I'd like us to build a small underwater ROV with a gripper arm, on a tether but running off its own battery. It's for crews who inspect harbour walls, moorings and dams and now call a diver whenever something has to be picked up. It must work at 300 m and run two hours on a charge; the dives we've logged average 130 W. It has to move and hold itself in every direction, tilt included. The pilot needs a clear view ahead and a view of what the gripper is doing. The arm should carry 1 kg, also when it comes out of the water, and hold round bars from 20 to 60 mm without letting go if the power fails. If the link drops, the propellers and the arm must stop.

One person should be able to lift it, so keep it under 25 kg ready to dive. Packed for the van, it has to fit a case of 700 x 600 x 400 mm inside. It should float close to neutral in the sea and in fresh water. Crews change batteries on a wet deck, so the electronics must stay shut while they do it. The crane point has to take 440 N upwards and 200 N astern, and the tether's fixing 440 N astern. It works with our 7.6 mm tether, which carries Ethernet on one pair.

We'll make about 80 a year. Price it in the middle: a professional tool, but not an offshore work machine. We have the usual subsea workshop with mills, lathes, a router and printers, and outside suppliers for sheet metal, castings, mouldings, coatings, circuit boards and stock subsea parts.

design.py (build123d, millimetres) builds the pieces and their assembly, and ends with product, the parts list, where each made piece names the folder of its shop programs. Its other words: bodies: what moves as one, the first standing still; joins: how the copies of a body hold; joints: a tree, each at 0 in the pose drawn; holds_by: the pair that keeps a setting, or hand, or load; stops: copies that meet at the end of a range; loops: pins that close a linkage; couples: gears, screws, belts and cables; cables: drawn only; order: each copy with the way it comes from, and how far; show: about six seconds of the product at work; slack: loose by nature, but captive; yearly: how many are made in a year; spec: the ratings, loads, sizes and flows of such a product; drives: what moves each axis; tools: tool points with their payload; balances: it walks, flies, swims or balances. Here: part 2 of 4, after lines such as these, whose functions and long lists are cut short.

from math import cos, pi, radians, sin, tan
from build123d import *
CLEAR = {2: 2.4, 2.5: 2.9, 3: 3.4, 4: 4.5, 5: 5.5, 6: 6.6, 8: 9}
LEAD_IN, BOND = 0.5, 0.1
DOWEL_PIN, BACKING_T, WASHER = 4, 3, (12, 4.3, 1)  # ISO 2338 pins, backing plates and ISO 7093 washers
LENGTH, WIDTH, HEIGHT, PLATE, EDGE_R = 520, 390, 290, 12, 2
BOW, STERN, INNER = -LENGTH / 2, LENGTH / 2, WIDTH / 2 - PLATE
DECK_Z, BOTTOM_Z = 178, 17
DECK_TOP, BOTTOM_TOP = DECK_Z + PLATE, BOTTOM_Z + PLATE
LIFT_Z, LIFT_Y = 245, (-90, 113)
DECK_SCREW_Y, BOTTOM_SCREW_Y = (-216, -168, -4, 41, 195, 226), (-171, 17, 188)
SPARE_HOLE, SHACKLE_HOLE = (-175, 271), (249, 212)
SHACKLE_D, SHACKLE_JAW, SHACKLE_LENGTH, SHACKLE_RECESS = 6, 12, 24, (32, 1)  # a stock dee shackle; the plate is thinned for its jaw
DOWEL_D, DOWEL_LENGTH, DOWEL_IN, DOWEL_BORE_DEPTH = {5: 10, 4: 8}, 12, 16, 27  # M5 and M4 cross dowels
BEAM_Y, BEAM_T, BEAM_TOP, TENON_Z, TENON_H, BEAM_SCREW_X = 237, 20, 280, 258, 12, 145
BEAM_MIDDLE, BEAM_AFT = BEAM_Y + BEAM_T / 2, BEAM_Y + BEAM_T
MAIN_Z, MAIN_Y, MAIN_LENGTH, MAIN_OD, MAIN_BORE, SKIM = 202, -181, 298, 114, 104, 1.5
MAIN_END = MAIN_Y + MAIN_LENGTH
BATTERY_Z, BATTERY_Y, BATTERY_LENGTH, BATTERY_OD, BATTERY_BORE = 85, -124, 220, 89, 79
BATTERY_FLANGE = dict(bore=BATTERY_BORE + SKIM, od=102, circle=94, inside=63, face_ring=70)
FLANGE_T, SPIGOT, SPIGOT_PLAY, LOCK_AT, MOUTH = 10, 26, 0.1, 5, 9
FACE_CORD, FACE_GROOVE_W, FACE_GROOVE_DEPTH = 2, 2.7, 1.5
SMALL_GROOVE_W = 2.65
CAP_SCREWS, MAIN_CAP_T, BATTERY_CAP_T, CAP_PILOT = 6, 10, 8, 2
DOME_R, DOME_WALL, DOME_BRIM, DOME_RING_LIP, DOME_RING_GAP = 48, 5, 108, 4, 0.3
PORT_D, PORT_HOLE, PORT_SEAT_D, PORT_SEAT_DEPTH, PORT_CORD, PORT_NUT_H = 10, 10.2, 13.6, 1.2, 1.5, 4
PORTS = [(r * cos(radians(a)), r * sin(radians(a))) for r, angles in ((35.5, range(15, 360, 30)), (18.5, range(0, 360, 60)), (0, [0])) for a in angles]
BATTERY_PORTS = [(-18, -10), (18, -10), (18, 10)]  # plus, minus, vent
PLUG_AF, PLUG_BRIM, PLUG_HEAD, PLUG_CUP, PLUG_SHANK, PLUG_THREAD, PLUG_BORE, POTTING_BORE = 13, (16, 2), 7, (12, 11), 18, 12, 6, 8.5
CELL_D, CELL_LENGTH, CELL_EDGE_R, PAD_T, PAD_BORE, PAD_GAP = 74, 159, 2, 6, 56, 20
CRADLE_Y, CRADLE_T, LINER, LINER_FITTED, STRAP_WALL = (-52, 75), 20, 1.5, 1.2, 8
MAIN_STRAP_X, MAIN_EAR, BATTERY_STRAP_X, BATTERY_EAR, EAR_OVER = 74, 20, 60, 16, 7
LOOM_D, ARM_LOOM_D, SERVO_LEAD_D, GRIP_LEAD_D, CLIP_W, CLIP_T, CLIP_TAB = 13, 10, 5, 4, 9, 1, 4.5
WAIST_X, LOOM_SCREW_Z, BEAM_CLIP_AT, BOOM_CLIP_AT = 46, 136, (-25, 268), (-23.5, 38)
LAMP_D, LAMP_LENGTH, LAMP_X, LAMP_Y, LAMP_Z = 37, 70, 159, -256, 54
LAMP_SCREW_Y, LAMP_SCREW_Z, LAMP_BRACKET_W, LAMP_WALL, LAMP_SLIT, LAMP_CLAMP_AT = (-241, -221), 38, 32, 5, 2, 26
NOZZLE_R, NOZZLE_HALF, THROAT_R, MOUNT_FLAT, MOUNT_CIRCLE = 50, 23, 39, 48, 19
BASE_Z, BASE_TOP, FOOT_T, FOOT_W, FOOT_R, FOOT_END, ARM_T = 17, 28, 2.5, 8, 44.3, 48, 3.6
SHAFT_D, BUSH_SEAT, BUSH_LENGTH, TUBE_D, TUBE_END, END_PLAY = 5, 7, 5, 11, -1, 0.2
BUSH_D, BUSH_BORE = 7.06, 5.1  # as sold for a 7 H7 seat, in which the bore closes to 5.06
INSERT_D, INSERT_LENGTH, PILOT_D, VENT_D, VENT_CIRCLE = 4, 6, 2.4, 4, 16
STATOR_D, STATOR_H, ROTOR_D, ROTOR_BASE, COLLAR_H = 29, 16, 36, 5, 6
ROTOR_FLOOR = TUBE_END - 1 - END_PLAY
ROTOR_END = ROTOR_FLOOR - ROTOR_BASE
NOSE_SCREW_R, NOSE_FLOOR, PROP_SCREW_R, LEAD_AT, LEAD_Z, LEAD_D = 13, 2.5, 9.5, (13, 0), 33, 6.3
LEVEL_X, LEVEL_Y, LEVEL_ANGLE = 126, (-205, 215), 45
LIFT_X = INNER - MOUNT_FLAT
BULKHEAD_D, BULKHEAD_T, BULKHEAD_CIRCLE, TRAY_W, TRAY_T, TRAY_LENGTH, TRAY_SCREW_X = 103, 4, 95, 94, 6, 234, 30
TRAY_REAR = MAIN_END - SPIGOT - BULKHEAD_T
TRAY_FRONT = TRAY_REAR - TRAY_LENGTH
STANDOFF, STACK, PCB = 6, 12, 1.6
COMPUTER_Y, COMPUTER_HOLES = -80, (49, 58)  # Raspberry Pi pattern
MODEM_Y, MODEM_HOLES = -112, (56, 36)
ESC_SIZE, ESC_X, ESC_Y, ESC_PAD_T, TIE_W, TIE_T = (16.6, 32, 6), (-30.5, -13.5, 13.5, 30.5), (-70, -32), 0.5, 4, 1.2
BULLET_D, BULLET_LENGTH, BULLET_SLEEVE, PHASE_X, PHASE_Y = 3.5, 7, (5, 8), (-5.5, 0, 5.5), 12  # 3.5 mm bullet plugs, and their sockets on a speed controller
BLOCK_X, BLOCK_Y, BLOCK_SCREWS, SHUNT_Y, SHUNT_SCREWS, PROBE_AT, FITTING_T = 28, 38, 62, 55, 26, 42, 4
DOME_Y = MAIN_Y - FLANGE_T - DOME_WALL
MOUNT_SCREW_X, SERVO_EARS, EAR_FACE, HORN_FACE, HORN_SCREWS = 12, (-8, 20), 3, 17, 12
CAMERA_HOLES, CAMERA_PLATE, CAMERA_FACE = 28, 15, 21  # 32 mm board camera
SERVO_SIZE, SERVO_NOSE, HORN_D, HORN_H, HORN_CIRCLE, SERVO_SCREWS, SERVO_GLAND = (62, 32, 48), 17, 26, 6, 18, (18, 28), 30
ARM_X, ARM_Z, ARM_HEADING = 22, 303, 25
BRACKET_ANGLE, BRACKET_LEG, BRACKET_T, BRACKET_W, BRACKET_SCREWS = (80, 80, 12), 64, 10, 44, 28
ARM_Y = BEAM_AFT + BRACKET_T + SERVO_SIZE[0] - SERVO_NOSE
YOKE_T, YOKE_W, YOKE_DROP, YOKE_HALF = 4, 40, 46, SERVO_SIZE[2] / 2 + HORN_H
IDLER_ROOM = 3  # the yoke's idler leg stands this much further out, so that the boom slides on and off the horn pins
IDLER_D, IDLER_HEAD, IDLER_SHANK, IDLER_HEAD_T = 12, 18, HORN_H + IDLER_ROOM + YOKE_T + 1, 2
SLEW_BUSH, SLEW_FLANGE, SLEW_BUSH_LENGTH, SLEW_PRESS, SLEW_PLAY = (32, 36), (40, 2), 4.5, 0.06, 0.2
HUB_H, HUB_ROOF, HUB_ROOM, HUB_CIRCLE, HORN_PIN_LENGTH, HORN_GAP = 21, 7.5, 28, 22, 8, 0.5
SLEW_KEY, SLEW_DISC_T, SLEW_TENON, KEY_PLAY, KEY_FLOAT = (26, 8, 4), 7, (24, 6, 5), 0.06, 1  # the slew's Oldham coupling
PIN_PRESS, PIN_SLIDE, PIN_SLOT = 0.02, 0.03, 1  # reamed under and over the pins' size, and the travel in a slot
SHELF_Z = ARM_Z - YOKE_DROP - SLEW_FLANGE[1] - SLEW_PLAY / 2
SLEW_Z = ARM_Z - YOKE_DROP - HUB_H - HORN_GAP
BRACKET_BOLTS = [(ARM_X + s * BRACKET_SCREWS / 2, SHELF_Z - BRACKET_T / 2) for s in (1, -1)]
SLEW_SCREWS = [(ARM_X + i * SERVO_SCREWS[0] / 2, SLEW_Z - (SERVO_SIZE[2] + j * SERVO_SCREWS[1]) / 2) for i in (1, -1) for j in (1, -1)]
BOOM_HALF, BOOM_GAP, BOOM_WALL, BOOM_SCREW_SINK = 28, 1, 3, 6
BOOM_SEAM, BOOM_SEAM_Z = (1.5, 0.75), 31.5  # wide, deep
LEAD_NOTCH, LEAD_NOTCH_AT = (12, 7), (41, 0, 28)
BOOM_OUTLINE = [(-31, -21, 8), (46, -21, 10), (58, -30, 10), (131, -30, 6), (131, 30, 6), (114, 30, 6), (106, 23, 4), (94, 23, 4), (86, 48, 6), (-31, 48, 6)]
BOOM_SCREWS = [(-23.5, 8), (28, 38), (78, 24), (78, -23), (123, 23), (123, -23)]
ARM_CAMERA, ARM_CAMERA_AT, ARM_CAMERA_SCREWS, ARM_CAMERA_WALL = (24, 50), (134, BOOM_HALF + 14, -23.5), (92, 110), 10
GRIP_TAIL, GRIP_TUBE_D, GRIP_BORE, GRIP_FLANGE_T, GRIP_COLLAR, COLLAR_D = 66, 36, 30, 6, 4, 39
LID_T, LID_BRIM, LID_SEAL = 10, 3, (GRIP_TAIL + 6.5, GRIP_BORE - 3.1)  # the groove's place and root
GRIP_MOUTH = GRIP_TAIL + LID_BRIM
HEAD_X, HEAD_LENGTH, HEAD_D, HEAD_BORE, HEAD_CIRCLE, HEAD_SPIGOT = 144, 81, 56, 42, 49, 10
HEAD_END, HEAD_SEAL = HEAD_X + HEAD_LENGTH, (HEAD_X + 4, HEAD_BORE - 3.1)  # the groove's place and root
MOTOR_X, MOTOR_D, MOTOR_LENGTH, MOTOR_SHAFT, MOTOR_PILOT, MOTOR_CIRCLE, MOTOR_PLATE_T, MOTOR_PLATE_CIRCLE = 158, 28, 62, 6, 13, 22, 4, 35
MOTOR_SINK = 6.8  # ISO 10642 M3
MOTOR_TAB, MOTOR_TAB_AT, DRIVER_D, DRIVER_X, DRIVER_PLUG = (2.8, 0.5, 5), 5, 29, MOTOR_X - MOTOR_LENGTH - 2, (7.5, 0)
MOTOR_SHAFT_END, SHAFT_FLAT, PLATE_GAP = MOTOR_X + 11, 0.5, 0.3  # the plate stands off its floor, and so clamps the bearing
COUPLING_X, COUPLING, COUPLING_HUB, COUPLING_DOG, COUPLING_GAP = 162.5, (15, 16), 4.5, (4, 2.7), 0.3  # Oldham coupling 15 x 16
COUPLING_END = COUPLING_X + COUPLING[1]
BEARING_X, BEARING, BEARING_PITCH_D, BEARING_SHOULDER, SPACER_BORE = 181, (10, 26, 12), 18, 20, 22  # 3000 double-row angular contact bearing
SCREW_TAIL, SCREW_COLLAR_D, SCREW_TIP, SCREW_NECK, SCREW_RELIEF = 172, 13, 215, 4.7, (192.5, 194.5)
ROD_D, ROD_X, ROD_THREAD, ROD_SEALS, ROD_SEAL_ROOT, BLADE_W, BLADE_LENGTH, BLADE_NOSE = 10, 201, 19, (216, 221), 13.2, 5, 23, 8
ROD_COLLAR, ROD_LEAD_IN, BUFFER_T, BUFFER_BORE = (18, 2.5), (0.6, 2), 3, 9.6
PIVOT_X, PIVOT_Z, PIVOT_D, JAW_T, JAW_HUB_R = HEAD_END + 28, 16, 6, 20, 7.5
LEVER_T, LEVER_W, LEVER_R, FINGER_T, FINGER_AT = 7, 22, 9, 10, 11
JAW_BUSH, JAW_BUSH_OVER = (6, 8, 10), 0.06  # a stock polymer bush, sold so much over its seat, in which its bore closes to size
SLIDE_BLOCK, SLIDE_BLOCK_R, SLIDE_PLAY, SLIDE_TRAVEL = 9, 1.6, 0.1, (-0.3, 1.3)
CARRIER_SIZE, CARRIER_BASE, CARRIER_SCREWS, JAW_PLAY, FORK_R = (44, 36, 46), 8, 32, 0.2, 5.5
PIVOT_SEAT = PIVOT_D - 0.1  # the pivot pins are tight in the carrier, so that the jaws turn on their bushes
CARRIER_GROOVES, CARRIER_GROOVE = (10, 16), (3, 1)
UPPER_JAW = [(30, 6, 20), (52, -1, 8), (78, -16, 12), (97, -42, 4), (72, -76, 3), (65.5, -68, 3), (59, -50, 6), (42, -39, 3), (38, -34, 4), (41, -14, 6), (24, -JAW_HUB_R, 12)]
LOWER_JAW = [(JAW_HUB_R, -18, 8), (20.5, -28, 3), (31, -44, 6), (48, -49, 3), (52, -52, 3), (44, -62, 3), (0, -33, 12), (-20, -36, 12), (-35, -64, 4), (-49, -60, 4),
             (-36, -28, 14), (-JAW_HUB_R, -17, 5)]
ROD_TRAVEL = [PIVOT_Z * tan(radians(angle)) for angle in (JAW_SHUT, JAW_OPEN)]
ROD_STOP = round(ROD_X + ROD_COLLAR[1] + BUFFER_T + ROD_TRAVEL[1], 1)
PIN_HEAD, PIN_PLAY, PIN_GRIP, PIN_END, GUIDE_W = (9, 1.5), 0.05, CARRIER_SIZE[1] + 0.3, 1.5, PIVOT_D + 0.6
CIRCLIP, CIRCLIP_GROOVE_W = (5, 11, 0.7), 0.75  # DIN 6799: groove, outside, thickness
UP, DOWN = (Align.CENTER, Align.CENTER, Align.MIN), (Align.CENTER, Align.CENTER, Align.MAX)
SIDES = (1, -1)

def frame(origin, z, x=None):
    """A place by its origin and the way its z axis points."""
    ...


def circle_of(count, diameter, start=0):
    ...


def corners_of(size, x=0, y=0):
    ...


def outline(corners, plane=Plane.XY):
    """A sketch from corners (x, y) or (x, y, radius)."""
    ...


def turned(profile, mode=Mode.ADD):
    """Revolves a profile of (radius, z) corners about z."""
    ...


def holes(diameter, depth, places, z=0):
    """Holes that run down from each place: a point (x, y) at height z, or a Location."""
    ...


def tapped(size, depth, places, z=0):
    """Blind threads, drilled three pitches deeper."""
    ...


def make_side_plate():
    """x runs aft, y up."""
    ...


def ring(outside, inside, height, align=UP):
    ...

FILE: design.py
def make_camera_mount():
    """Reaches from the front bulkhead to the dome's centre, which is the origin; the tilt axis is x."""
    foot = TRAY_FRONT - BULKHEAD_T - DOME_Y
    with BuildPart() as mount:
        extrude(outline([(-11, -9, 7), (foot, -9), (foot, 9), (-11, 9, 7)], Plane.YZ.offset(EAR_FACE)), -5)
        with Locations((0, foot, 0)):
            Box(2 * MOUNT_SCREW_X + 10, FITTING_T, 18, align=(Align.CENTER, Align.MAX, Align.CENTER))
        extrude(outline([(-6, foot), (7, foot), (EAR_FACE, foot - 16), (EAR_FACE - 5, foot - 16)], Plane.XY.offset(-9)), 18)
        with Locations((0, sum(SERVO_EARS) / 2, 0)):
            Box(20, 23.4, 12.4, mode=Mode.SUBTRACT)
        holes(1.8, 5, [frame((EAR_FACE, y, 0), (1, 0, 0)) for y in SERVO_EARS])
        holes(CLEAR[3], FITTING_T, [frame((s * MOUNT_SCREW_X, foot, 0), (0, 1, 0)) for s in SIDES])
    return mount.part


def make_camera_cradle():
    """A plate ahead of the tilt axis, with a cheek for the servo's horn."""
    with BuildPart() as cradle:
        extrude(outline([(-CAMERA_PLATE - 3, -10), (10, -10, 9), (10, 10, 9), (-CAMERA_PLATE - 3, 10)], Plane.YZ.offset(HORN_FACE)), 3)
        extrude(outline([(-17, -17, 3), (HORN_FACE + 3, -17, 3), (HORN_FACE + 3, 17, 3), (-17, 17, 3)], Plane.XZ.offset(CAMERA_PLATE)), 3)
        pads = [frame((x, -CAMERA_FACE, z), (0, -1, 0)) for x, z in corners_of((CAMERA_HOLES, CAMERA_HOLES))]
        with Locations(*pads):
            Cylinder(2.6, CAMERA_FACE - CAMERA_PLATE - 1, align=DOWN)
        holes(1.8, CAMERA_FACE - CAMERA_PLATE, pads)
        holes(CLEAR[2], 3, [frame((HORN_FACE + 3, 0, s * HORN_SCREWS / 2), (1, 0, 0)) for s in SIDES])
    return cradle.part


# ---------------------------------------------------------------- arm
def make_slew_bracket():
    """A length of angle, drawn upside down: the leg along z lies on the stern beam and carries the servo, and the shelf along y holds the slew bearing.
    The servo's seat and both faces of the shelf are milled."""
    t, axis = BRACKET_T, ARM_Y - BEAM_AFT
    with BuildPart() as bracket:
        with BuildSketch():
            Rectangle(BRACKET_W, axis, align=(Align.CENTER, Align.MIN))
            with Locations((0, axis)):
                Circle(BRACKET_W / 2)
        extrude(amount=t)
        Box(BRACKET_W, t, BRACKET_LEG, align=(Align.CENTER, Align.MIN, Align.MIN))
        holes(SLEW_BUSH[1], t, [(0, axis)], t)
        holes(CLEAR[4], t, [frame((x - ARM_X, 0, SHELF_Z - z), (0, -1, 0)) for x, z in SLEW_SCREWS])
        tapped(5, 14, [frame((x - ARM_X, 0, SHELF_Z - z), (0, -1, 0)) for x, z in BRACKET_BOLTS])
    return bracket.part


def make_bracket_backing():
    """Lies under the screws' heads, on the front of the stern beam; x across, y up."""
    with BuildPart() as plate:
        with BuildSketch():
            with Locations((ARM_X, SHELF_Z - BRACKET_LEG)):
                RectangleRounded(BRACKET_W, BRACKET_LEG + 4, 4, align=(Align.CENTER, Align.MIN))
        extrude(amount=BACKING_T)
        holes(CLEAR[4], BACKING_T, SLEW_SCREWS, BACKING_T)
        holes(CLEAR[5], BACKING_T, BRACKET_BOLTS, BACKING_T)
    return plate.part


def make_slew_bush():
    """The underside of its flange is z = 0. One is pressed into each face of the shelf; their flanges take the arm's weight and its tilting moment."""
    bore, r, (rim, rim_t), back = SLEW_BUSH[0] / 2, (SLEW_BUSH[1] + SLEW_PRESS) / 2, SLEW_FLANGE, -SLEW_BUSH_LENGTH
    with BuildPart() as bush:
        turned([(bore, back), (r - LEAD_IN, back), (r, back + LEAD_IN), (r, 0), (rim / 2, 0), (rim / 2, rim_t), (bore + LEAD_IN, rim_t), (bore, rim_t - LEAD_IN)])
    return bush.part


def pin_seats(depth, z):
    """For two pins that another piece holds: a round hole, and a radial slot that takes up their pitch."""
    hole, slot = circle_of(2, HORN_CIRCLE)
    with BuildSketch(Plane.XY.offset(z)) as seats:
        with Locations(hole):
            Circle((DOWEL_PIN + PIN_SLIDE) / 2)
        with Locations(slot):
            SlotCenterToCenter(PIN_SLOT, DOWEL_PIN + PIN_SLIDE)
    extrude(seats.sketch, -depth, mode=Mode.SUBTRACT)


def make_slew_hub():
    """Its top, z = 0, is screwed to the yoke. The slew bushes alone locate it; the slew disc's tenon turns it, and slides in the slot across its roof."""
    r, rim, shoulder = (SLEW_BUSH[0] - SLEW_PLAY) / 2, SLEW_FLANGE[0] / 2, -BRACKET_T - 2 * SLEW_FLANGE[1] - SLEW_PLAY
    room = HUB_ROOM / 2
    with BuildPart() as hub:
        turned([(0, 0), (r - LEAD_IN, 0), (r, -LEAD_IN), (r, shoulder), (rim, shoulder), (rim, -HUB_H), (room + LEAD_IN, -HUB_H), (room, LEAD_IN - HUB_H), (room, -HUB_ROOF), (0, -HUB_ROOF)])
        holes(4, HUB_ROOF, circle_of(4, HUB_CIRCLE, 45))
        pin_seats(HUB_ROOF, 0)
        with BuildSketch():
            SlotOverall(SLEW_TENON[0] + 2 * KEY_FLOAT, SLEW_TENON[1], rotation=90)
        extrude(amount=-HUB_ROOF, mode=Mode.SUBTRACT)
    return hub.part


def make_slew_key():
    """It lies across the slew servo's horn, in which its two pins stand."""
    length, width, height = SLEW_KEY
    with BuildPart() as key:
        with BuildSketch():
            RectangleRounded(length, width - KEY_PLAY, 1.5)
        extrude(amount=height)
        chamfer(key.faces().sort_by(Axis.Z)[-1].edges(), LEAD_IN)
        holes(DOWEL_PIN - PIN_PRESS, height, circle_of(2, HORN_CIRCLE), height)
    return key.part


def make_slew_disc():
    """The floating middle of an Oldham coupling; z = 0 is the horn's face. It slides along the key, and across it in the hub, so that the servo's shaft takes torque only."""
    length, width, height = SLEW_TENON
    with BuildPart() as disc:
        with Locations((0, 0, HORN_GAP)):
            Cylinder(HORN_D / 2, SLEW_DISC_T, align=UP)
        with BuildSketch(Plane.XY.offset(HORN_GAP + SLEW_DISC_T)):
            SlotOverall(length, width - KEY_PLAY, rotation=90)
        extrude(amount=height)
        chamfer(disc.faces().sort_by(Axis.Z)[-1].edges(), LEAD_IN)
        Box(2 * HORN_D, *SLEW_KEY[1:], align=UP, mode=Mode.SUBTRACT)
    return disc.part


def make_yoke():
    """Stands on the slew hub; the shoulder axis is y. At each joint two pins, pressed into the yoke, carry the torque, and the screws only clamp."""
    t, inner, idler = YOKE_T, YOKE_HALF, YOKE_HALF + IDLER_ROOM
    leg = lambda s, y: [(s * (y + t), -YOKE_DROP, 2 * t), (s * (y + t), YOKE_W), (s * y, YOKE_W), (s * y, t - YOKE_DROP, t)]
    with BuildPart() as yoke:
        section = leg(1, inner) + leg(-1, idler)[::-1]
        extrude(outline(section, Plane.YZ), YOKE_W / 2, both=True)
        with BuildSketch(Plane.XZ):
            with Locations((0, -YOKE_DROP)):
                SlotCenterToCenter(2 * YOKE_DROP, YOKE_W, rotation=90)
        extrude(amount=idler + t, both=True, mode=Mode.INTERSECT)
        holes(CLEAR[4], t, circle_of(4, HUB_CIRCLE, 45), t - YOKE_DROP)
        holes(DOWEL_PIN - PIN_PRESS, t, circle_of(2, HORN_CIRCLE), t - YOKE_DROP)
        holes(DOWEL_PIN - PIN_PRESS, t, [frame((x, inner + t, z), (0, 1, 0)) for x, z in circle_of(2, HORN_CIRCLE, 90)])
        holes(CLEAR[3], t, [frame((x, inner + t, z), (0, 1, 0)) for x, z in circle_of(4, HORN_CIRCLE, 45)])
        holes(IDLER_D + 0.2, t, [frame((0, -idler - t, 0), (0, -1, 0))])
    return yoke.part


def make_idler_bush():
    """Screwed to the back of the shoulder servo, it turns in the yoke."""
    shank, top, r = IDLER_SHANK, IDLER_SHANK + IDLER_HEAD_T, IDLER_D / 2
    with BuildPart() as bush:
        turned([(CLEAR[5] / 2, 0), (r - LEAD_IN, 0), (r, LEAD_IN), (r, shank), (IDLER_HEAD / 2, shank), (IDLER_HEAD / 2, top - LEAD_IN),
                (IDLER_HEAD / 2 - LEAD_IN, top), (CLEAR[5] / 2, top)])
    return bush.part


def boom_half(side):
    """One half of the boom, printed on its outer face. The halves clamp the servo and the gripper's tube."""
    face = Plane((0, side * BOOM_HALF, 0), (1, 0, 0), (0, -1, 0))
    parting = Plane.XZ
    length, width, height = SERVO_SIZE
    room = BOOM_HALF - BOOM_WALL
    with BuildPart() as half:
        extrude(outline(BOOM_OUTLINE, face), side * (BOOM_HALF - BOOM_GAP / 2))
        chamfer(half.faces().sort_by(Axis.Y)[-1 if side > 0 else 0].edges(), 2)
        with Locations((0, 0, length / 2 - SERVO_NOSE)):
            Box(width + 0.3, height, length + 0.3, mode=Mode.SUBTRACT)
        with Locations(frame((GRIP_TAIL - 5, 0, 0), (1, 0, 0))):
            Cylinder(GRIP_TUBE_D / 2, 80, align=UP, mode=Mode.SUBTRACT)
        with Locations(frame((GRIP_TAIL - 0.1, 0, 0), (1, 0, 0))):  # a groove for the tube's collar takes the pull of the load, and keeps the lid in
            Cylinder(COLLAR_D / 2 + 0.3, LID_BRIM + GRIP_COLLAR + 0.2, align=UP, mode=Mode.SUBTRACT)
        extrude(outline([(20, -17), (48, -17), (58, -25), (GRIP_TAIL - 4, -25), (GRIP_TAIL - 4, 33), (82, 33), (82, 45), (36, 45), (36, 30), (20, 30)], parting), room, both=True, mode=Mode.SUBTRACT)
        for x0, x1, z0, z1 in ((36, 62, 5, 19), (86, 117, 4, 16)):
            extrude(outline([(x0, z0, 4), (x1, z0, 4), (x1, z1, 4), (x0, z1, 4)], parting), BOOM_HALF, both=True, mode=Mode.SUBTRACT)
        with Locations(frame((-40, 0, SERVO_GLAND), (1, 0, 0))):  # the servo's gland
            Cylinder(6, 30, align=UP, mode=Mode.SUBTRACT)
        with Locations(frame((40, 0, -30), (0, 0, 1))):  # a drain
            Box(12, 8, 20, align=UP, mode=Mode.SUBTRACT)
        with BuildSketch(Plane(LEAD_NOTCH_AT)):  # open to the parting face: the gripper is laid in with its potted lead
            SlotOverall(*LEAD_NOTCH)
        extrude(amount=length, mode=Mode.SUBTRACT)
        with BuildSketch(face):  # the seam under the boom's back
            with Locations((0, BOOM_SEAM_Z)):
                Rectangle(2 * HEAD_X, BOOM_SEAM[0])
        extrude(amount=side * BOOM_SEAM[1], mode=Mode.SUBTRACT)
        holes((HORN_D if side > 0 else IDLER_D) + 1, 10, [frame((0, side * BOOM_HALF, 0), (0, side, 0))])
        holes(CLEAR[4], BOOM_HALF, [frame((x, side * BOOM_HALF, z), (0, side, 0)) for x, z in BOOM_SCREWS])
        with BuildSketch(face):  # wells for the nuts, or for the screws' heads
            with Locations(*BOOM_SCREWS):
                RegularPolygon(3.65, 6, major_radius=False) if side > 0 else Circle(3.9)
        extrude(amount=side * BOOM_SCREW_SINK, mode=Mode.SUBTRACT)
        if side > 0:  # the arm camera's screws, and the screw and nut of the leads' clip
            on_face = lambda x, z, sink=0: frame((x, BOOM_HALF - sink, z), (0, 1, 0))
            holes(CLEAR[3], ARM_CAMERA_WALL, [on_face(x, ARM_CAMERA_AT[2]) for x in ARM_CAMERA_SCREWS])
            holes(6.2, BOOM_HALF, [on_face(x, ARM_CAMERA_AT[2], ARM_CAMERA_WALL) for x in ARM_CAMERA_SCREWS])
            holes(CLEAR[4], BOOM_WALL, [on_face(*BOOM_CLIP_AT)])
            with BuildSketch(parting):
                with Locations(BOOM_CLIP_AT):
                    RegularPolygon(3.65, 6, major_radius=False)
            extrude(amount=-room, mode=Mode.SUBTRACT)
    return half.part


def make_horn_boom_half():
    return boom_half(1)


def make_idler_boom_half():
    return boom_half(-1)


# The gripper's round pieces are drawn along z, at their distance from the shoulder.
def make_motor_tube():
    r, bore, spigot, back = GRIP_TUBE_D / 2, GRIP_BORE / 2, (HEAD_BORE - SPIGOT_PLAY) / 2, HEAD_X - GRIP_FLANGE_T
    end, root, near, far = HEAD_X + HEAD_SPIGOT - 2, HEAD_SEAL[1] / 2, HEAD_SEAL[0] - SMALL_GROOVE_W / 2, HEAD_SEAL[0] + SMALL_GROOVE_W / 2
    with BuildPart() as shell:
        turned([(bore + 0.6, GRIP_MOUTH), (COLLAR_D / 2, GRIP_MOUTH), (COLLAR_D / 2, GRIP_MOUTH + GRIP_COLLAR), (r, GRIP_MOUTH + GRIP_COLLAR),
                (r, back), (HEAD_D / 2, back), (HEAD_D / 2, HEAD_X), (spigot, HEAD_X), (spigot, near), (root, near), (root, far), (spigot, far),
                (spigot, end - LEAD_IN), (spigot - LEAD_IN, end), (bore, end), (bore, GRIP_MOUTH + 1.6)])
        holes(CLEAR[3], GRIP_FLANGE_T, circle_of(4, HEAD_CIRCLE, 45), HEAD_X)
    return shell.part


def make_motor_lid():
    """Shuts the tail of the motor tube, once the lead is plugged into the board just behind it."""
    rim, spigot, end = COLLAR_D / 2, (GRIP_BORE - SPIGOT_PLAY) / 2, GRIP_TAIL + LID_T
    root, near, far = LID_SEAL[1] / 2, LID_SEAL[0] - SMALL_GROOVE_W / 2, LID_SEAL[0] + SMALL_GROOVE_W / 2
    with BuildPart() as lid:
        turned([(PORT_HOLE / 2, GRIP_TAIL), (rim - LEAD_IN, GRIP_TAIL), (rim, GRIP_TAIL + LEAD_IN), (rim, GRIP_MOUTH), (spigot, GRIP_MOUTH), (spigot, near), (root, near),
                (root, far), (spigot, far), (spigot, end - LEAD_IN), (spigot - LEAD_IN, end), (PORT_HOLE / 2, end)])
        holes(PORT_SEAT_D, PORT_SEAT_DEPTH, [frame((0, 0, GRIP_TAIL), (0, 0, -1))])
    return lid.part


def make_gripper_head():
    r, rod, floor, seat = HEAD_D / 2, ROD_D / 2 + 0.05, MOTOR_X + MOTOR_PLATE_T + PLATE_GAP, BEARING_X + BEARING[2]
    root, half, room = ROD_SEAL_ROOT / 2, SMALL_GROOVE_W / 2, BEARING_SHOULDER / 2
    seals = [p for z in reversed(ROD_SEALS) for p in ((rod, z + half), (root, z + half), (root, z - half), (rod, z - half))]
    with BuildPart() as head:
        turned([(HEAD_BORE / 2 + 0.6, HEAD_X), (r, HEAD_X), (r, HEAD_END - 8), (r - 3, HEAD_END), (rod, HEAD_END), *seals, (rod, ROD_STOP), (room, ROD_STOP), (room, seat),
                (BEARING[1] / 2, seat), (BEARING[1] / 2, floor + LEAD_IN), (BEARING[1] / 2 + LEAD_IN, floor), (HEAD_BORE / 2, floor), (HEAD_BORE / 2, HEAD_X + 1.6)])
        tapped(3, 11, [frame((x, y, HEAD_X), (0, 0, -1)) for x, y in circle_of(4, HEAD_CIRCLE, 45)])
        tapped(3, 9, [frame((x, y, floor), (0, 0, -1)) for x, y in circle_of(4, MOTOR_PLATE_CIRCLE)])
        tapped(4, 13, circle_of(2, CARRIER_SCREWS), HEAD_END)
    return head.part


def make_motor_plate():
    top = MOTOR_X + MOTOR_PLATE_T
    with BuildPart() as plate:
        turned([(MOTOR_PILOT / 2 + 0.05, MOTOR_X), (HEAD_BORE / 2 - 0.05, MOTOR_X), (HEAD_BORE / 2 - 0.05, top - LEAD_IN), (HEAD_BORE / 2 - 0.05 - LEAD_IN, top), (MOTOR_PILOT / 2 + 0.05, top)])
        holes(CLEAR[3], MOTOR_PLATE_T, circle_of(4, MOTOR_PLATE_CIRCLE), top)
        with Locations(*[(x, y, top) for x, y in circle_of(2, MOTOR_CIRCLE, 45)]):
            CounterSinkHole(CLEAR[3] / 2, MOTOR_SINK / 2, counter_sink_angle=90)
    return plate.part


def make_gripper_board():
    with BuildPart() as board:
        Cylinder(DRIVER_D / 2, PCB, align=UP)
        holes(3, PCB, [(0, s * MOTOR_TAB_AT) for s in SIDES], PCB)
    return board.part


def make_bearing_spacer():
    """The motor plate bears on it, and clamps the bearing's outer ring to its shoulder in the head."""
    start = MOTOR_X + MOTOR_PLATE_T
    with BuildPart() as spacer:
        with Locations((0, 0, start)):
            add(ring(BEARING[1] - 0.2, SPACER_BORE, BEARING_X - start))
    return spacer.part


def make_lead_screw():
    """A tail with a flat for the coupling, a collar and seat for the 3000 bearing, and M6 x 1."""
    tail, collar, journal, neck, (seat, run_out) = MOTOR_SHAFT / 2, SCREW_COLLAR_D / 2, BEARING[0] / 2, SCREW_NECK / 2, SCREW_RELIEF
    with BuildPart() as screw:
        turned([(0, SCREW_TAIL), (tail - 0.3, SCREW_TAIL), (tail, SCREW_TAIL + 0.3), (tail, COUPLING_END), (collar, COUPLING_END), (collar, BEARING_X), (journal, BEARING_X),
                (journal, seat - LEAD_IN), (journal - LEAD_IN, seat), (neck, seat), (neck, run_out), (3, run_out), (3, SCREW_TIP - 0.7), (2.3, SCREW_TIP), (0, SCREW_TIP)])
        with Locations((tail, 0, SCREW_TAIL)):
            Box(2 * SHAFT_FLAT, MOTOR_SHAFT, COUPLING_END - SCREW_TAIL - LEAD_IN, align=UP, mode=Mode.SUBTRACT)
    return screw.part


def make_push_rod():
    """The lead screw's nut and the rod in one; its blade lies between the jaws' levers. With the jaws open its collar stops on a buffer in the head, so that no pin takes the stall.
    It goes in from behind: the tip and the blade's root have lead-ins for the seals."""
    r, tip, (collar, thick), (under, cone) = ROD_D / 2, PIVOT_X + BLADE_NOSE, ROD_COLLAR, ROD_LEAD_IN
    root = tip - BLADE_LENGTH
    with BuildPart() as rod:
        turned([(0, ROD_X), (collar / 2 - LEAD_IN, ROD_X), (collar / 2, ROD_X + LEAD_IN), (collar / 2, ROD_X + thick), (r, ROD_X + thick),
                (r, root - cone), (r - under, root), (r, root + cone), (r, tip - cone), (r - under, tip), (0, tip)])
        tapped(6, ROD_THREAD, [frame((0, 0, ROD_X), (0, 0, -1))])
        with Locations(*[(0, s * (BLADE_W + r) / 2, tip) for s in SIDES]):
            Box(ROD_D, r, BLADE_LENGTH, align=DOWN, mode=Mode.SUBTRACT)
        holes(PIVOT_D, ROD_D, [frame((0, r, PIVOT_X), (0, 1, 0))])
    return rod.part


def make_jaw_carrier():
    """A fork on the gripper's head: x along the arm, y across, z up."""
    length, width, height = CARRIER_SIZE
    with BuildPart() as fork:
        side = [(HEAD_END, -height / 2), (HEAD_END + length, -height / 2 - 1, 9), (HEAD_END + length, height / 2 + 1, 9), (HEAD_END, height / 2)]
        extrude(outline(side, Plane.XZ), width / 2, both=True)
        with BuildSketch():
            with Locations((HEAD_END + CARRIER_BASE + length / 2, 0)):
                RectangleRounded(length, JAW_T + 2 * JAW_PLAY, FORK_R)
        extrude(amount=height, both=True, mode=Mode.SUBTRACT)
        with Locations(*[(HEAD_END + x, s * width / 2, 0) for x in CARRIER_GROOVES for s in SIDES]):  # flutes across the cheeks
            Box(CARRIER_GROOVE[0], 2 * CARRIER_GROOVE[1], 2 * height, mode=Mode.SUBTRACT)
        holes(PIVOT_SEAT, width, [frame((PIVOT_X, width / 2, s * PIVOT_Z), (0, 1, 0)) for s in SIDES])
        back, front = ROD_TRAVEL[0] - GUIDE_W / 2 - 1, ROD_TRAVEL[1] + GUIDE_W / 2 + 1
        with BuildSketch(Plane.XZ):  # the middle pin runs in these slots: they keep the rod from turning, and are longer than its stroke
            with Locations((PIVOT_X + (back + front) / 2, 0)):
                SlotOverall(front - back, GUIDE_W)
        extrude(amount=width, both=True, mode=Mode.SUBTRACT)
        holes(ROD_D + 0.5, CARRIER_BASE + 1, [frame((HEAD_END, 0, 0), (-1, 0, 0))])
        holes(CLEAR[4], CARRIER_BASE + 1, [frame((HEAD_END, 0, s * CARRIER_SCREWS / 2), (-1, 0, 0)) for s in SIDES])
    return fork.part

def jaw(corners, way, toward):
    """About its pivot. way: the direction in y of the lever, which takes up one side of the hub's thickness and has a slot for its slide block; toward: that of the thinner finger."""
    r, half, reach = JAW_HUB_R, LEVER_W / 2, way * (PIVOT_Z + JAW_HUB_R)
    end = [(-way * half, reach, LEVER_R), (way * half, reach, LEVER_R)]
    lever = [(half, -r, 3.2), *end, (-half, r, 10)] if way < 0 else [(-half, 0, 20), *end, (half, 0, 20)]
    with BuildPart() as finger:
        extrude(outline(corners + lever), JAW_T / 2, both=True)
        with Locations((0, way * (r + PIVOT_Z), -way * LEVER_T)):
            Box(LEVER_W + 8, 2 * PIVOT_Z, JAW_T, mode=Mode.SUBTRACT)
        with Locations(*[frame((toward[0] * FINGER_AT, toward[1] * FINGER_AT, s * JAW_T / 2), (*toward, 0), (0, 0, 1)) for s in SIDES]):
            Box(JAW_T - FINGER_T, 200, 100, align=UP, mode=Mode.SUBTRACT)
        with BuildSketch():
            with Locations((0, way * (PIVOT_Z + sum(SLIDE_TRAVEL) / 2))):
                RectangleRounded(SLIDE_BLOCK + SLIDE_PLAY, SLIDE_BLOCK + SLIDE_TRAVEL[1] - SLIDE_TRAVEL[0], SLIDE_BLOCK_R)
            Circle(JAW_BUSH[1] / 2)
        extrude(amount=JAW_T, both=True, mode=Mode.SUBTRACT)
    return finger.part


def make_upper_jaw():
    return jaw(UPPER_JAW, -1, (1, 0))


def make_lower_jaw():
    return jaw(LOWER_JAW, 1, (0, -1))


def make_slide_block():
    """It turns on the middle pin, and spreads its force over the flank of a lever's slot."""
    with BuildPart() as block:
        with BuildSketch():
            RectangleRounded(SLIDE_BLOCK, SLIDE_BLOCK, SLIDE_BLOCK_R)
        extrude(amount=LEVER_T)
        holes(PIVOT_D, LEVER_T, [(0, 0)], LEVER_T)
    return block.part


def make_jaw_pin():
    """Its head stands on z = 0, and an E-clip holds its far end."""
    r, root, (head, high) = (PIVOT_D - PIN_PLAY) / 2, CIRCLIP[0] / 2, PIN_HEAD
    flank = -PIN_GRIP - CIRCLIP_GROOVE_W
    with BuildPart() as clevis:
        turned([(0, high), (head / 2 - LEAD_IN, high), (head / 2, high - LEAD_IN), (head / 2, 0), (r, 0), (r, -PIN_GRIP), (root, -PIN_GRIP), (root, flank), (r, flank),
                (r, flank - PIN_END + LEAD_IN), (r - LEAD_IN, flank - PIN_END), (0, flank - PIN_END)])
    return clevis.part


# ---------------------------------------------------------------- bought parts, to their catalogue sizes
BUTTON_HEADS = {3: (5.7, 1.65, 2), 4: (7.6, 2.2, 2.5), 5: (9.5, 2.75, 3)}
CAP_HEADS = {2: (3.8, 2, 1.5), 2.5: (4.5, 2.5, 2), 3: (5.5, 3, 2.5), 4: (7, 4, 3)}
PAN_HEADS = {2.2: (4.2, 1.8), 2.9: (5.5, 2.4)}


def hexagon(across, height, z=0, mode=Mode.ADD):
    with BuildSketch(Plane.XY.offset(z)) as flats:
        RegularPolygon(across / 2, 6, major_radius=False)
    extrude(flats.sketch, height, mode=mode)


def button_screw(size, length):
    head, high, key = BUTTON_HEADS[size]
    with BuildPart() as screw:
        turned([(0, -length), (size / 2, -length), (size / 2, 0), (head / 2, 0), (head / 2, 0.15 * high), (0.36 * head, 0.75 * high, high), (0.22 * head, high), (0, high)])
        hexagon(key, -0.6 * high, high, Mode.SUBTRACT)
    return screw.part


def cap_screw(size, length):
    head, high, key = CAP_HEADS[size]
    with BuildPart() as screw:
        Cylinder(size / 2, length, align=DOWN)
        Cylinder(head / 2, high, align=UP)
        hexagon(key, -0.55 * high, high, Mode.SUBTRACT)
    return screw.part


def tapping_screw(size, length):
    head, high = PAN_HEADS[size]
    with BuildPart() as screw:
        turned([(0, -length), (0.1 * size, -length), (size / 2, 0.8 * size - length), (size / 2, 0), (head / 2, 0), (head / 2, high, high / 2), (0, high)])
    return screw.part


def countersunk_m3(length):
    with BuildPart() as screw:
        turned([(0, -length), (1.5, -length), (1.5, -1.86), (3.36, 0), (0, 0)])
        hexagon(2, -1.1, 0, Mode.SUBTRACT)
    return screw.part


def set_screw(size, length):
    with BuildPart() as screw:
        Cylinder(size / 2, length, align=DOWN)
        hexagon(size / 2, -size / 2, 0, Mode.SUBTRACT)
    return screw.part


def nut(size, across, height):
    with BuildPart() as part:
        hexagon(across, height)
        holes(size, height, [(0, 0)], height)
    return part.part


def o_ring(bore, cord):
    with BuildPart() as seal:
        Torus((bore + cord) / 2, cord / 2)
    return seal.part


def make_circlip():
    groove, outside, thickness = CIRCLIP
    with BuildPart() as clip:
        add(ring(outside, groove, thickness))
        Box(outside, 0.82 * groove, thickness, align=(Align.MIN, Align.CENTER, Align.MIN), mode=Mode.SUBTRACT)
    return clip.part


def clip_eye(bore):
    """The middle of a P-clip's loop, from its screw."""
    return CLIP_TAB + CLIP_T + bore / 2, 0, CLIP_T + bore / 2


def p_clip(bore):
    """It lies on z = 0, and the leads run along y."""
    x, _, z = clip_eye(bore)
    with BuildPart() as clip:
        with BuildSketch(Plane.XZ):
            with Locations((-CLIP_TAB, 0)):
                Rectangle(x + CLIP_TAB, 2 * CLIP_T, align=(Align.MIN, Align.MIN))
            with Locations((x, z)):
                Circle(bore / 2 + CLIP_T)
                Circle(bore / 2, mode=Mode.SUBTRACT)
        extrude(amount=CLIP_W / 2, both=True)
        holes(CLEAR[4], 2 * CLIP_T, [(0, 0)], 2 * CLIP_T)
    return clip.part


def cross_dowel(size):
    r, end = DOWEL_D[size] / 2, DOWEL_LENGTH / 2
    with BuildPart() as dowel:
        turned([(0, -end), (r - LEAD_IN, -end), (r, LEAD_IN - end), (r, end), (0, end)])
        Cylinder(size / 2, 2 * r, rotation=(0, 90, 0), mode=Mode.SUBTRACT)
        with Locations((0, 0, end)):
            Box(2 * r, 1.2, 3, mode=Mode.SUBTRACT)
    return dowel.part


def dowel_pin(length):
    r = DOWEL_PIN / 2
    with BuildPart() as pin:
        turned([(0, 0), (r - 0.4, 0), (r, 0.4), (r, length - 0.4), (r - 0.4, length), (0, length)])
    return pin.part


def standoff(height):
    with BuildPart() as post:
        hexagon(5, height)
        Cylinder(1.25, 5, align=DOWN)
        holes(2.5, 4.5, [(0, 0)], height)
    return post.part


def make_stator():
    """Nine wound teeth potted in epoxy, with the moulded root of the lead."""
    with BuildPart() as stator:
        with BuildSketch(Plane.XY.offset(BASE_Z - 2)):
            Circle(STATOR_D / 2)
            with PolarLocations(STATOR_D / 2, 9, 20):
                Rectangle(13, 1.2, mode=Mode.SUBTRACT)
        extrude(amount=4 - STATOR_H)
        with BuildSketch(Plane.XY.offset(BASE_Z)):
            Circle(8)
            with PolarLocations(10.2, 9):
                Rectangle(6, 4.2)
        extrude(amount=-STATOR_H)
        with Locations((*LEAD_AT, BASE_Z - 0.5)):
            Cylinder(LEAD_D / 2, LEAD_Z + LEAD_D / 2 - BASE_Z, align=UP)
        holes(TUBE_D + 0.1, STATOR_H, [(0, 0)], BASE_Z)
    return stator.part


def make_rotor():
    """Twelve magnets in a steel ring, on a vented aluminium base with the shaft."""
    r, rim, tip = ROTOR_D / 2, BASE_Z - 1.5, BASE_TOP + COLLAR_H + 2
    with BuildPart() as rotor:
        turned([(0, ROTOR_END), (r, ROTOR_END), (r, rim), (r - 1.2, rim), (r - 1.2, ROTOR_FLOOR), (SHAFT_D / 2, ROTOR_FLOOR), (SHAFT_D / 2, tip), (0, tip)])
        with BuildSketch(Plane.XY.offset(rim - 0.5)):
            with PolarLocations(STATOR_D / 2 + 1.4, 12):
                Rectangle(2, 6.4)
        extrude(amount=4 - STATOR_H)
        holes(3, ROTOR_BASE, circle_of(2, 2 * PROP_SCREW_R), ROTOR_FLOOR)
        holes(VENT_D, ROTOR_BASE, circle_of(2, VENT_CIRCLE, 90), ROTOR_FLOOR)
    return rotor.part


def make_bush():
    """The underside of its flange is z = 0."""
    with BuildPart() as bush:
        turned([(BUSH_BORE / 2, -BUSH_LENGTH), (BUSH_D / 2 - 0.3, -BUSH_LENGTH), (BUSH_D / 2, LEAD_IN - BUSH_LENGTH), (BUSH_D / 2, 0), (5, 0), (5, 1), (BUSH_BORE / 2, 1)])
    return bush.part


def make_collar():
    with BuildPart() as collar:
        add(ring(10, SHAFT_D + 0.02, COLLAR_H))
        holes(3, 5, [frame((-5, 0, COLLAR_H / 2), (-1, 0, 0))])
    return collar.part


def make_dome():
    with BuildPart() as dome:
        with Locations((0, 0, DOME_WALL)):
            Sphere(DOME_R, arc_size1=0, align=UP)
            Sphere(DOME_R - DOME_WALL, arc_size1=0, align=UP, mode=Mode.SUBTRACT)
        add(ring(DOME_BRIM, 2 * (DOME_R - DOME_WALL), DOME_WALL))
    return dome.part


def port_fitting(cap_d, cap_h):
    with BuildPart() as fitting:
        Cylinder(PLUG_BRIM[0] / 2, PLUG_BRIM[1], align=UP)
        hexagon(PLUG_AF, PLUG_HEAD)
        Cylinder(cap_d / 2, PLUG_HEAD + cap_h, align=UP)
        Cylinder(PORT_D / 2, PLUG_SHANK, align=DOWN)
    return fitting.part


def make_battery():
    with BuildPart() as pack:
        Cylinder(CELL_D / 2, CELL_LENGTH)
        fillet(pack.edges().filter_by(GeomType.CIRCLE), CELL_EDGE_R)
        with Locations((0, 8, CELL_LENGTH / 2)):  # the plug on its pigtail, lying flat
            Box(22, 22, 11, align=(Align.CENTER, Align.MAX, Align.MIN))
    return pack.part


def make_lamp():
    """The window's face is z = 0; behind it a reflector, the LED, and the gland for the lead."""
    r = LAMP_D / 2
    with BuildPart() as lamp:
        turned([(0, -11), (2, -11), (3, -13), (5, -13), (13, -5), (15, -5), (15, 0), (r - 1, 0), (r, -1), (r, 12 - LAMP_LENGTH), (r - 5, -LAMP_LENGTH),
                (6, -LAMP_LENGTH), (6, -LAMP_LENGTH - 12), (0, -LAMP_LENGTH - 12)])
    return lamp.part


def make_lamp_window():
    with BuildPart() as window:
        Cylinder(15, 4, align=DOWN)
    return window.part


def make_shackle():
    """A dee shackle; its pin lies along z, and its bow points to +x."""
    d, half = SHACKLE_D, (SHACKLE_JAW + SHACKLE_D) / 2
    leg = SHACKLE_LENGTH + d - half
    with BuildPart() as bow:
        with BuildLine(Plane.XZ) as path:
            Line((0, half), (leg, half))
            ThreePointArc((leg, half), (leg + half, 0), (leg, -half))
            Line((leg, -half), (0, -half))
        with BuildSketch(Plane.YZ):
            with Locations((0, half)):
                Circle(d / 2 - 0.1)
        sweep(path=path.line)
        with Locations((0, 0, half), (0, 0, -half)):
            Cylinder(d, d)
        holes(d, 2 * half + d, [(0, 0)], half + d / 2)
    return bow.part


def make_shackle_pin():
    reach = SHACKLE_JAW / 2 + SHACKLE_D
    with BuildPart() as bolt:
        Cylinder(SHACKLE_D / 2, 2 * reach)
        with Locations((0, 0, reach)):
            Cylinder(4.5, 2, align=UP)
        with Locations((0, 0, reach + 5)):
            Cylinder(4.5, 2.5, rotation=(90, 0, 0))
            Cylinder(1.3, 2.5, rotation=(90, 0, 0), mode=Mode.SUBTRACT)
    return bolt.part


def make_arm_camera():
    """Its face is z = 0, with the lens in a ring of LEDs; its foot is toward +x."""
    r, length, foot = ARM_CAMERA[0] / 2, ARM_CAMERA[1], ARM_CAMERA_AT[1] - BOOM_HALF
    fixings = [x - ARM_CAMERA_AT[0] for x in ARM_CAMERA_SCREWS]
    with BuildPart() as camera:
        turned([(0, -2), (4, -2), (4, 0), (6, 0), (6, -1), (r - 2, -1), (r - 2, 0), (r, 0), (r, 3 - length), (r - 3, -length), (4, -length), (4, -length - 8), (0, -length - 8)])
        with Locations((foot, 0, sum(fixings) / 2)):
            Box(foot, 10, fixings[1] - fixings[0] + 8, align=(Align.MAX, Align.CENTER, Align.CENTER))
        holes(3, 8, [frame((foot, 0, z), (1, 0, 0)) for z in fixings])
    return camera.part


def module(size, centre, fixings, hole, parts, thickness=PCB):
    """A bought board or block; parts are (x, y, width, length, height) on its top."""
    with BuildPart() as unit:
        with BuildSketch():
            with Locations(centre):
                RectangleRounded(*size, 2)
        extrude(amount=thickness)
        for x, y, *box in parts:
            with Locations((x, y, thickness)):
                Box(*box, align=UP)
        if fixings:
            holes(hole, thickness, fixings, thickness)
    return unit.part


def make_computer():
    return module((56, 85), (0, 10), corners_of(COMPUTER_HOLES), 2.75, [(-24.5, 0, 5, 51, STACK), (2, -3, 15, 15, 2.4), (2, 14, 14, 10, 1.2),
                                                                         (-19, 44, 14, 17, 16), (-1, 44, 14, 17, 16), (18, 43, 16, 19, 13.5)])


def make_autopilot():
    return module((56, 65), (0, 0), corners_of(COMPUTER_HOLES), 2.75, [(15, 0, 8, 41, 8), (-2, 0, 4, 4, 1), (-2, -9, 3, 3, 1), (-3, 12, 10, 5, 1.2), (-16, 0, 5, 40, 5)])


def make_tether_interface():
    return module((64, 44), (0, 0), corners_of(MODEM_HOLES), 2.75, [(-16, 12, 16, 20, 13.5), (4, 0, 14, 14, 2), (10, -16, 15, 8, 10), (18, 18, 8, 8, 8)])


def make_terminal_block():
    return module((18, 72), (0, 0), [(0, s * BLOCK_SCREWS / 2) for s in SIDES], CLEAR[3], [(0, y, 18, 7, 9) for y in range(-20, 21, 10)], FITTING_T)


def make_power_sensor():
    return module((34, 20), (0, 0), [(s * SHUNT_SCREWS / 2, 0) for s in SIDES], CLEAR[3], [(0, 0, 16, 18, 7)], FITTING_T)


def make_speed_controller():
    """Three sleeved bullet sockets stand on its face."""
    sockets = [(x, PHASE_Y) for x in PHASE_X]
    with BuildPart() as controller:
        add(module(ESC_SIZE[:2], (0, 0), [], 0, [], ESC_SIZE[2]))
        with Locations(*[(x, y, ESC_SIZE[2]) for x, y in sockets]):
            Cylinder(BULLET_SLEEVE[0] / 2, BULLET_LENGTH, align=UP)
        holes(BULLET_D, BULLET_LENGTH, sockets, ESC_SIZE[2] + BULLET_LENGTH)
    return controller.part


def make_phase_plug():
    """A sprung bullet in its sleeve, on one core of a thruster's lead; the shoulder is z = 0. One after the other, they pass the port and its nut."""
    r, (sleeve, grip), tip = BULLET_D / 2 + 0.02, BULLET_SLEEVE, LEAD_IN - BULLET_LENGTH
    with BuildPart() as plug:
        turned([(0, tip), (r - LEAD_IN, tip), (r, tip + 1), (r, 0), (sleeve / 2, 0), (sleeve / 2, grip), (0, grip)])
    return plug.part


def make_controller_pad():
    with BuildPart() as pad:
        Box(ESC_X[3] - ESC_X[2] + ESC_SIZE[0], ESC_SIZE[1], ESC_PAD_T, align=UP)
    return pad.part


def make_leak_probe():
    return module((20, 7), (0, 0), [(0, 0)], CLEAR[3], [(s * 7, 0, 5, 6, 1) for s in SIDES], FITTING_T)


def make_cable_tie():
    inside = (ESC_X[3] - ESC_X[2] + ESC_SIZE[0] + 0.4, TRAY_T + ESC_PAD_T + ESC_SIZE[2])
    with BuildPart() as tie:
        with BuildSketch(Plane.XZ):
            RectangleRounded(inside[0] + 2 * TIE_T, inside[1] + 2 * TIE_T, TIE_T)
            Rectangle(*inside, mode=Mode.SUBTRACT)
        extrude(amount=TIE_W / 2, both=True)
    return tie.part


def make_camera():
    with BuildPart() as camera:
        add(module((32, 32), (0, 0), corners_of((CAMERA_HOLES, CAMERA_HOLES)), CLEAR[2], [(0, 0, 16, 16, 5)]))
        Cylinder(7, 17, align=UP)
        holes(10, 1, [(0, 0)], 17)
    return camera.part


def make_tilt_servo():
    """Its output is z, and its ears lie on z = EAR_FACE."""
    middle = sum(SERVO_EARS) / 2
    with BuildPart() as case:
        with Locations((middle, 0, HORN_FACE - 6)):
            Box(23, 12, 25, align=DOWN)
        with Locations((middle, 0, EAR_FACE)):
            Box(33, 12, 2, align=UP)
        Cylinder(5.4, HORN_FACE - 4, align=UP)
        holes(4.9, 5, [(0, 0)], HORN_FACE - 4)
        holes(CLEAR[2], 2, [(x, 0) for x in SERVO_EARS], EAR_FACE + 2)
    return case.part


def make_tilt_horn():
    with BuildPart() as horn:
        with BuildSketch(Plane.XY.offset(HORN_FACE)):
            SlotCenterToCenter(HORN_SCREWS, 6.5, rotation=90)
        extrude(amount=-3)
        with Locations((0, 0, HORN_FACE)):
            Cylinder(2.4, 9, align=DOWN)
        holes(2, 3, circle_of(2, HORN_SCREWS, 90), HORN_FACE)
    return horn.part


def servo_fixings():
    return [(SERVO_SIZE[0] - SERVO_NOSE, y, z) for y, z in corners_of(SERVO_SCREWS, 0, -SERVO_SIZE[2] / 2)]


def make_arm_servo():
    """The output is z, and the top of the case z = 0."""
    length, width, height = SERVO_SIZE
    with BuildPart() as case:
        with BuildSketch():
            with Locations((length / 2 - SERVO_NOSE, 0)):
                RectangleRounded(length, width, 3)
        extrude(amount=-height)
        with Locations(frame((SERVO_GLAND, -width / 2, -height / 2), (0, -1, 0))):
            Cylinder(5, 14, align=UP)
        holes(10.06, 14, [(0, 0)])
        holes(5, 10, [frame((0, 0, -height), (0, 0, -1))])
        holes(4, 10, [frame(p, (1, 0, 0)) for p in servo_fixings()])
    return case.part


def make_arm_horn():
    """It has four threads, and for two pins a round hole and a radial slot, which takes up their pitch."""
    with BuildPart() as horn:
        turned([(0, -14), (5, -14), (5, HORN_GAP), (HORN_D / 2, HORN_GAP), (HORN_D / 2, HORN_H), (0, HORN_H)])
        holes(3, HORN_H - HORN_GAP, circle_of(4, HORN_CIRCLE, 45), HORN_H)
        pin_seats(HORN_H - HORN_GAP, HORN_H)
    return horn.part


def make_gripper_motor():
    back = MOTOR_X - MOTOR_LENGTH
    with BuildPart() as case:
        turned([(0, back), (MOTOR_D / 2 - 0.3, back), (MOTOR_D / 2 - 0.3, back + 36), (MOTOR_D / 2, back + 36), (MOTOR_D / 2, MOTOR_X), (MOTOR_PILOT / 2, MOTOR_X),
                (MOTOR_PILOT / 2, MOTOR_X + 1.5), (MOTOR_SHAFT / 2 + 0.03, MOTOR_X + 1.5), (MOTOR_SHAFT / 2 + 0.03, MOTOR_X - 12), (0, MOTOR_X - 12)])
        with Locations(*[(0, s * MOTOR_TAB_AT, back) for s in SIDES]):
            Box(*MOTOR_TAB, align=DOWN)
        holes(3, 6, circle_of(2, MOTOR_CIRCLE, 45), MOTOR_X)
    return case.part


def make_thermal_pad():
    with BuildPart() as pad:
        Cylinder(MOTOR_D / 2 - 1, MOTOR_X - MOTOR_LENGTH - DRIVER_X, align=UP)
        holes(5, 5, [(0, s * MOTOR_TAB_AT) for s in SIDES] + [(DRIVER_PLUG[0], s * 2) for s in SIDES], 5)
    return pad.part


def make_gripper_motor_shaft():
    with BuildPart() as shaft:
        with Locations((0, 0, MOTOR_SHAFT_END)):
            Cylinder(MOTOR_SHAFT / 2, MOTOR_SHAFT_END - MOTOR_X + 12, align=DOWN)
        with Locations((MOTOR_SHAFT / 2, 0, MOTOR_SHAFT_END)):
            Box(2 * SHAFT_FLAT, MOTOR_SHAFT, 8, align=DOWN, mode=Mode.SUBTRACT)
    return shaft.part


def make_coupling_hub():
    """Its back is z = 0; its two dogs and its set screw lie along x."""
    d, (wide, high) = COUPLING[0], COUPLING_DOG
    with BuildPart() as hub:
        add(ring(d, MOTOR_SHAFT + 0.02, COUPLING_HUB + high))
        with Locations(*[(0, s * (d + wide) / 2, COUPLING_HUB) for s in SIDES]):
            Box(d, d, high, align=UP, mode=Mode.SUBTRACT)
        holes(3, d / 2, [frame((d / 2, 0, COUPLING_HUB / 2), (1, 0, 0))])
    return hub.part


def make_coupling_disc():
    (d, length), (wide, high) = COUPLING, COUPLING_DOG
    thick = length - 2 * (COUPLING_HUB + COUPLING_GAP)
    with BuildPart() as disc:
        add(ring(d, MOTOR_SHAFT + 1, thick, Align.CENTER))
        with Locations(Location((0, 0, -thick / 2)), Location((0, 0, thick / 2), (0, 0, 90))):
            Box(2 * d, wide, 2 * high, mode=Mode.SUBTRACT)
    return disc.part


# ---------------------------------------------------------------- places
def lift(z):
    return Location((0, 0, z))


def over(x, y, z):
    """Upright, at a point."""
    return Location((x, y, z))


def under(x, y, z):
    """Upside down, at a point."""
    return frame((x, y, z), (0, 0, -1), (1, 0, 0))


def on_side(s, y, z):
    """On the outer face of the port (1) or starboard (-1) side plate."""
    return frame((s * WIDTH / 2, y, z), (s, 0, 0), (0, 1, 0))


def facing_bow(x, y, z):
    return frame((x, y, z), (0, -1, 0), (1, 0, 0))


def facing_stern(x, y, z):
    return frame((x, y, z), (0, 1, 0), (-1, 0, 0))


# Thrusters 1 and 2 at the bow, 3 and 4 at the stern, 5 to 8 for lift; odd ones to port. Each motor is clocked so that its lead points inboard.
THRUSTERS = [frame((s * LEVEL_X, y, DECK_Z - MOUNT_FLAT), (s * toe * sin(radians(LEVEL_ANGLE)), -cos(radians(LEVEL_ANGLE)), 0), (0, 0, 1)) for y, toe in zip(LEVEL_Y, (-1, 1)) for s in SIDES]
THRUSTERS += [frame((s * LIFT_X, y, LIFT_Z), (0, 0, -1), (s, 0, 0)) for y in LIFT_Y for s in SIDES]
MOTORS = [place * Rot(0, 0, clock) for place, clock in zip(THRUSTERS, (90, -90, 90, -90, 180, 180, 180, 180))]
# Parallel level thrusters have opposite hands, and so have neighbouring lift thrusters: their torques cancel in surge, sway and heave.
RIGHT_HANDED, LEFT_HANDED = (0, 1, 5, 6), (2, 3, 4, 7)

MAIN_ENDS = [facing_bow(0, MAIN_Y, MAIN_Z), facing_stern(0, MAIN_END, MAIN_Z)]
BATTERY_ENDS = [facing_bow(0, BATTERY_Y, BATTERY_Z), facing_stern(0, BATTERY_Y + BATTERY_LENGTH, BATTERY_Z)]
MAIN_PORTS = [MAIN_ENDS[1] * over(x, y, FLANGE_T + MAIN_CAP_T) for x, y in PORTS]
LOW_PORTS = [BATTERY_ENDS[1] * over(x, y, FLANGE_T + BATTERY_CAP_T) for x, y in BATTERY_PORTS]
PACK = facing_stern(0, BATTERY_Y + BATTERY_LENGTH / 2, BATTERY_Z)
TRAY_TOP, TRAY_UNDERSIDE = MAIN_Z + TRAY_T / 2, MAIN_Z - TRAY_T / 2
ESC_PLACES = [(x, y) for y in ESC_Y for x in ESC_X]
CONTROLLERS = [(SIDES[i % 2] * ESC_X[2 + i // 4], ESC_Y[i // 2 % 2]) for i in range(8)]  # by thruster
PHASE_PLUGS = [[under(x + across, y + PHASE_Y, TRAY_UNDERSIDE - ESC_PAD_T - ESC_SIZE[2] - BULLET_LENGTH) for across in PHASE_X] for x, y in CONTROLLERS]
BULKHEADS = [facing_bow(0, TRAY_FRONT, MAIN_Z), facing_stern(0, TRAY_REAR, MAIN_Z)]
DOME = over(0, DOME_Y, MAIN_Z)
TILT = DOME * frame((0, 0, 0), (1, 0, 0), (0, 1, 0))
LAMP_BRACKETS = [place(s * LAMP_X, sum(LAMP_SCREW_Y) / 2, LAMP_Z) for s, place in zip(SIDES, (facing_bow, facing_stern))]
LAMPS = [facing_bow(s * LAMP_X, LAMP_Y, LAMP_Z) for s in SIDES]
SHACKLE_X = INNER + (PLATE + SHACKLE_RECESS[1]) / 2
SHACKLE = frame((SHACKLE_X, *SHACKLE_HOLE), (1, 0, 0), (0, 1, 0))
LOOM_CLIPS = [frame((s * WAIST_X, y, LOOM_SCREW_Z), (s, 0, 0), (0, 0, -1)) for y in CRADLE_Y for s in SIDES]
BEAM_CLIP = facing_bow(BEAM_CLIP_AT[0], BEAM_Y, BEAM_CLIP_AT[1])

ARM = over(ARM_X, ARM_Y, ARM_Z) * Rot(0, 0, ARM_HEADING)
SLEW = frame((ARM_X, ARM_Y, SLEW_Z), (0, 0, 1), (0, -1, 0))
SLEW_HORN = ARM * lift(SLEW_Z - ARM_Z)
SHOULDER = ARM * frame((0, SERVO_SIZE[2] / 2, 0), (0, 1, 0), (0, 0, 1))
IDLER = ARM * facing_bow(0, -SERVO_SIZE[2] / 2, 0)
GRIPPER = ARM * frame((0, 0, 0), (1, 0, 0), (0, 0, 1))
COUPLING_HUBS = [GRIPPER * lift(COUPLING_X), GRIPPER * under(0, 0, COUPLING_END) * Rot(0, 0, -90)]
JAWS = [ARM * facing_bow(PIVOT_X, 0, s * PIVOT_Z) for s in SIDES]
JAW_PINS = [ARM * facing_bow(PIVOT_X, -PIN_GRIP / 2, z) for z in (PIVOT_Z, -PIVOT_Z, 0)]
GRIPPER_PORT = GRIPPER * under(0, 0, GRIP_TAIL)
BOOM_CLIP = ARM * frame((BOOM_CLIP_AT[0], BOOM_HALF, BOOM_CLIP_AT[1]), (0, 1, 0), (0, 0, -1))
ARM_EYE = ARM * frame(ARM_CAMERA_AT, (1, 0, 0), (0, -1, 0))

# What goes through each port of the rear cap, by its number in PORTS
THRUSTER_PORTS, LAMP_PORTS = (8, 9, 16, 17, 7, 10, 6, 11), (5, 0)
TETHER_PORT, POWER_PORTS, SLEW_PORT, SHOULDER_PORT, GRIP_PORT, CAMERA_PORT = 18, (15, 12), 13, 2, 3, 14
DEPTH_PORT, VENT_PORT = 1, 4
CABLE_PORTS = [place for i, place in enumerate(MAIN_PORTS) if i not in (DEPTH_PORT, VENT_PORT)] + LOW_PORTS[:2] + [GRIPPER_PORT]
PORT_WALLS = [(MAIN_PORTS, MAIN_CAP_T + CAP_PILOT), (LOW_PORTS, BATTERY_CAP_T + CAP_PILOT), ([GRIPPER_PORT], LID_T)]


def each(part, places):
    return [place * part for place in places]


def within(frames, places):
    return [outer * inner for outer in frames for inner in places]


def spots(points, z, place=over):
    return [place(x, y, z) for x, y in points]


def lock_screws(ends, od):
    return within(ends, [frame((s * od / 2, 0, 1 - LOCK_AT), (s, 0, 0)) for s in SIDES])


if __name__ == "__main__":
    face_seat, port_seat = lift(FLANGE_T - FACE_GROOVE_DEPTH / 2), lift(-PORT_SEAT_DEPTH / 2)
    edge_rows = ((DECK_SCREW_Y, DECK_Z + PLATE / 2), (BOTTOM_SCREW_Y, BOTTOM_Z + PLATE / 2))
    board_z, modem_z = TRAY_TOP + STANDOFF, TRAY_UNDERSIDE - STANDOFF
    ears = [[place(s * x, y, z) for y in CRADLE_Y for s in SIDES] for place, x, z in ((over, MAIN_STRAP_X, DECK_TOP + MAIN_EAR), (under, BATTERY_STRAP_X, BATTERY_Z - BATTERY_EAR))]
    lid_screws, lid_top = circle_of(CAP_SCREWS, BATTERY_FLANGE["circle"], 30), FLANGE_T + BATTERY_CAP_T
    controller_pairs = [(s * sum(ESC_X[:2]) / 2, y) for y in ESC_Y for s in SIDES]
    assembly = Compound(children=[
        *each(make_side_plate(), [frame((x, 0, 0), (1, 0, 0), (0, 1, 0)) for x in (INNER, -WIDTH / 2)]),  # Side plate
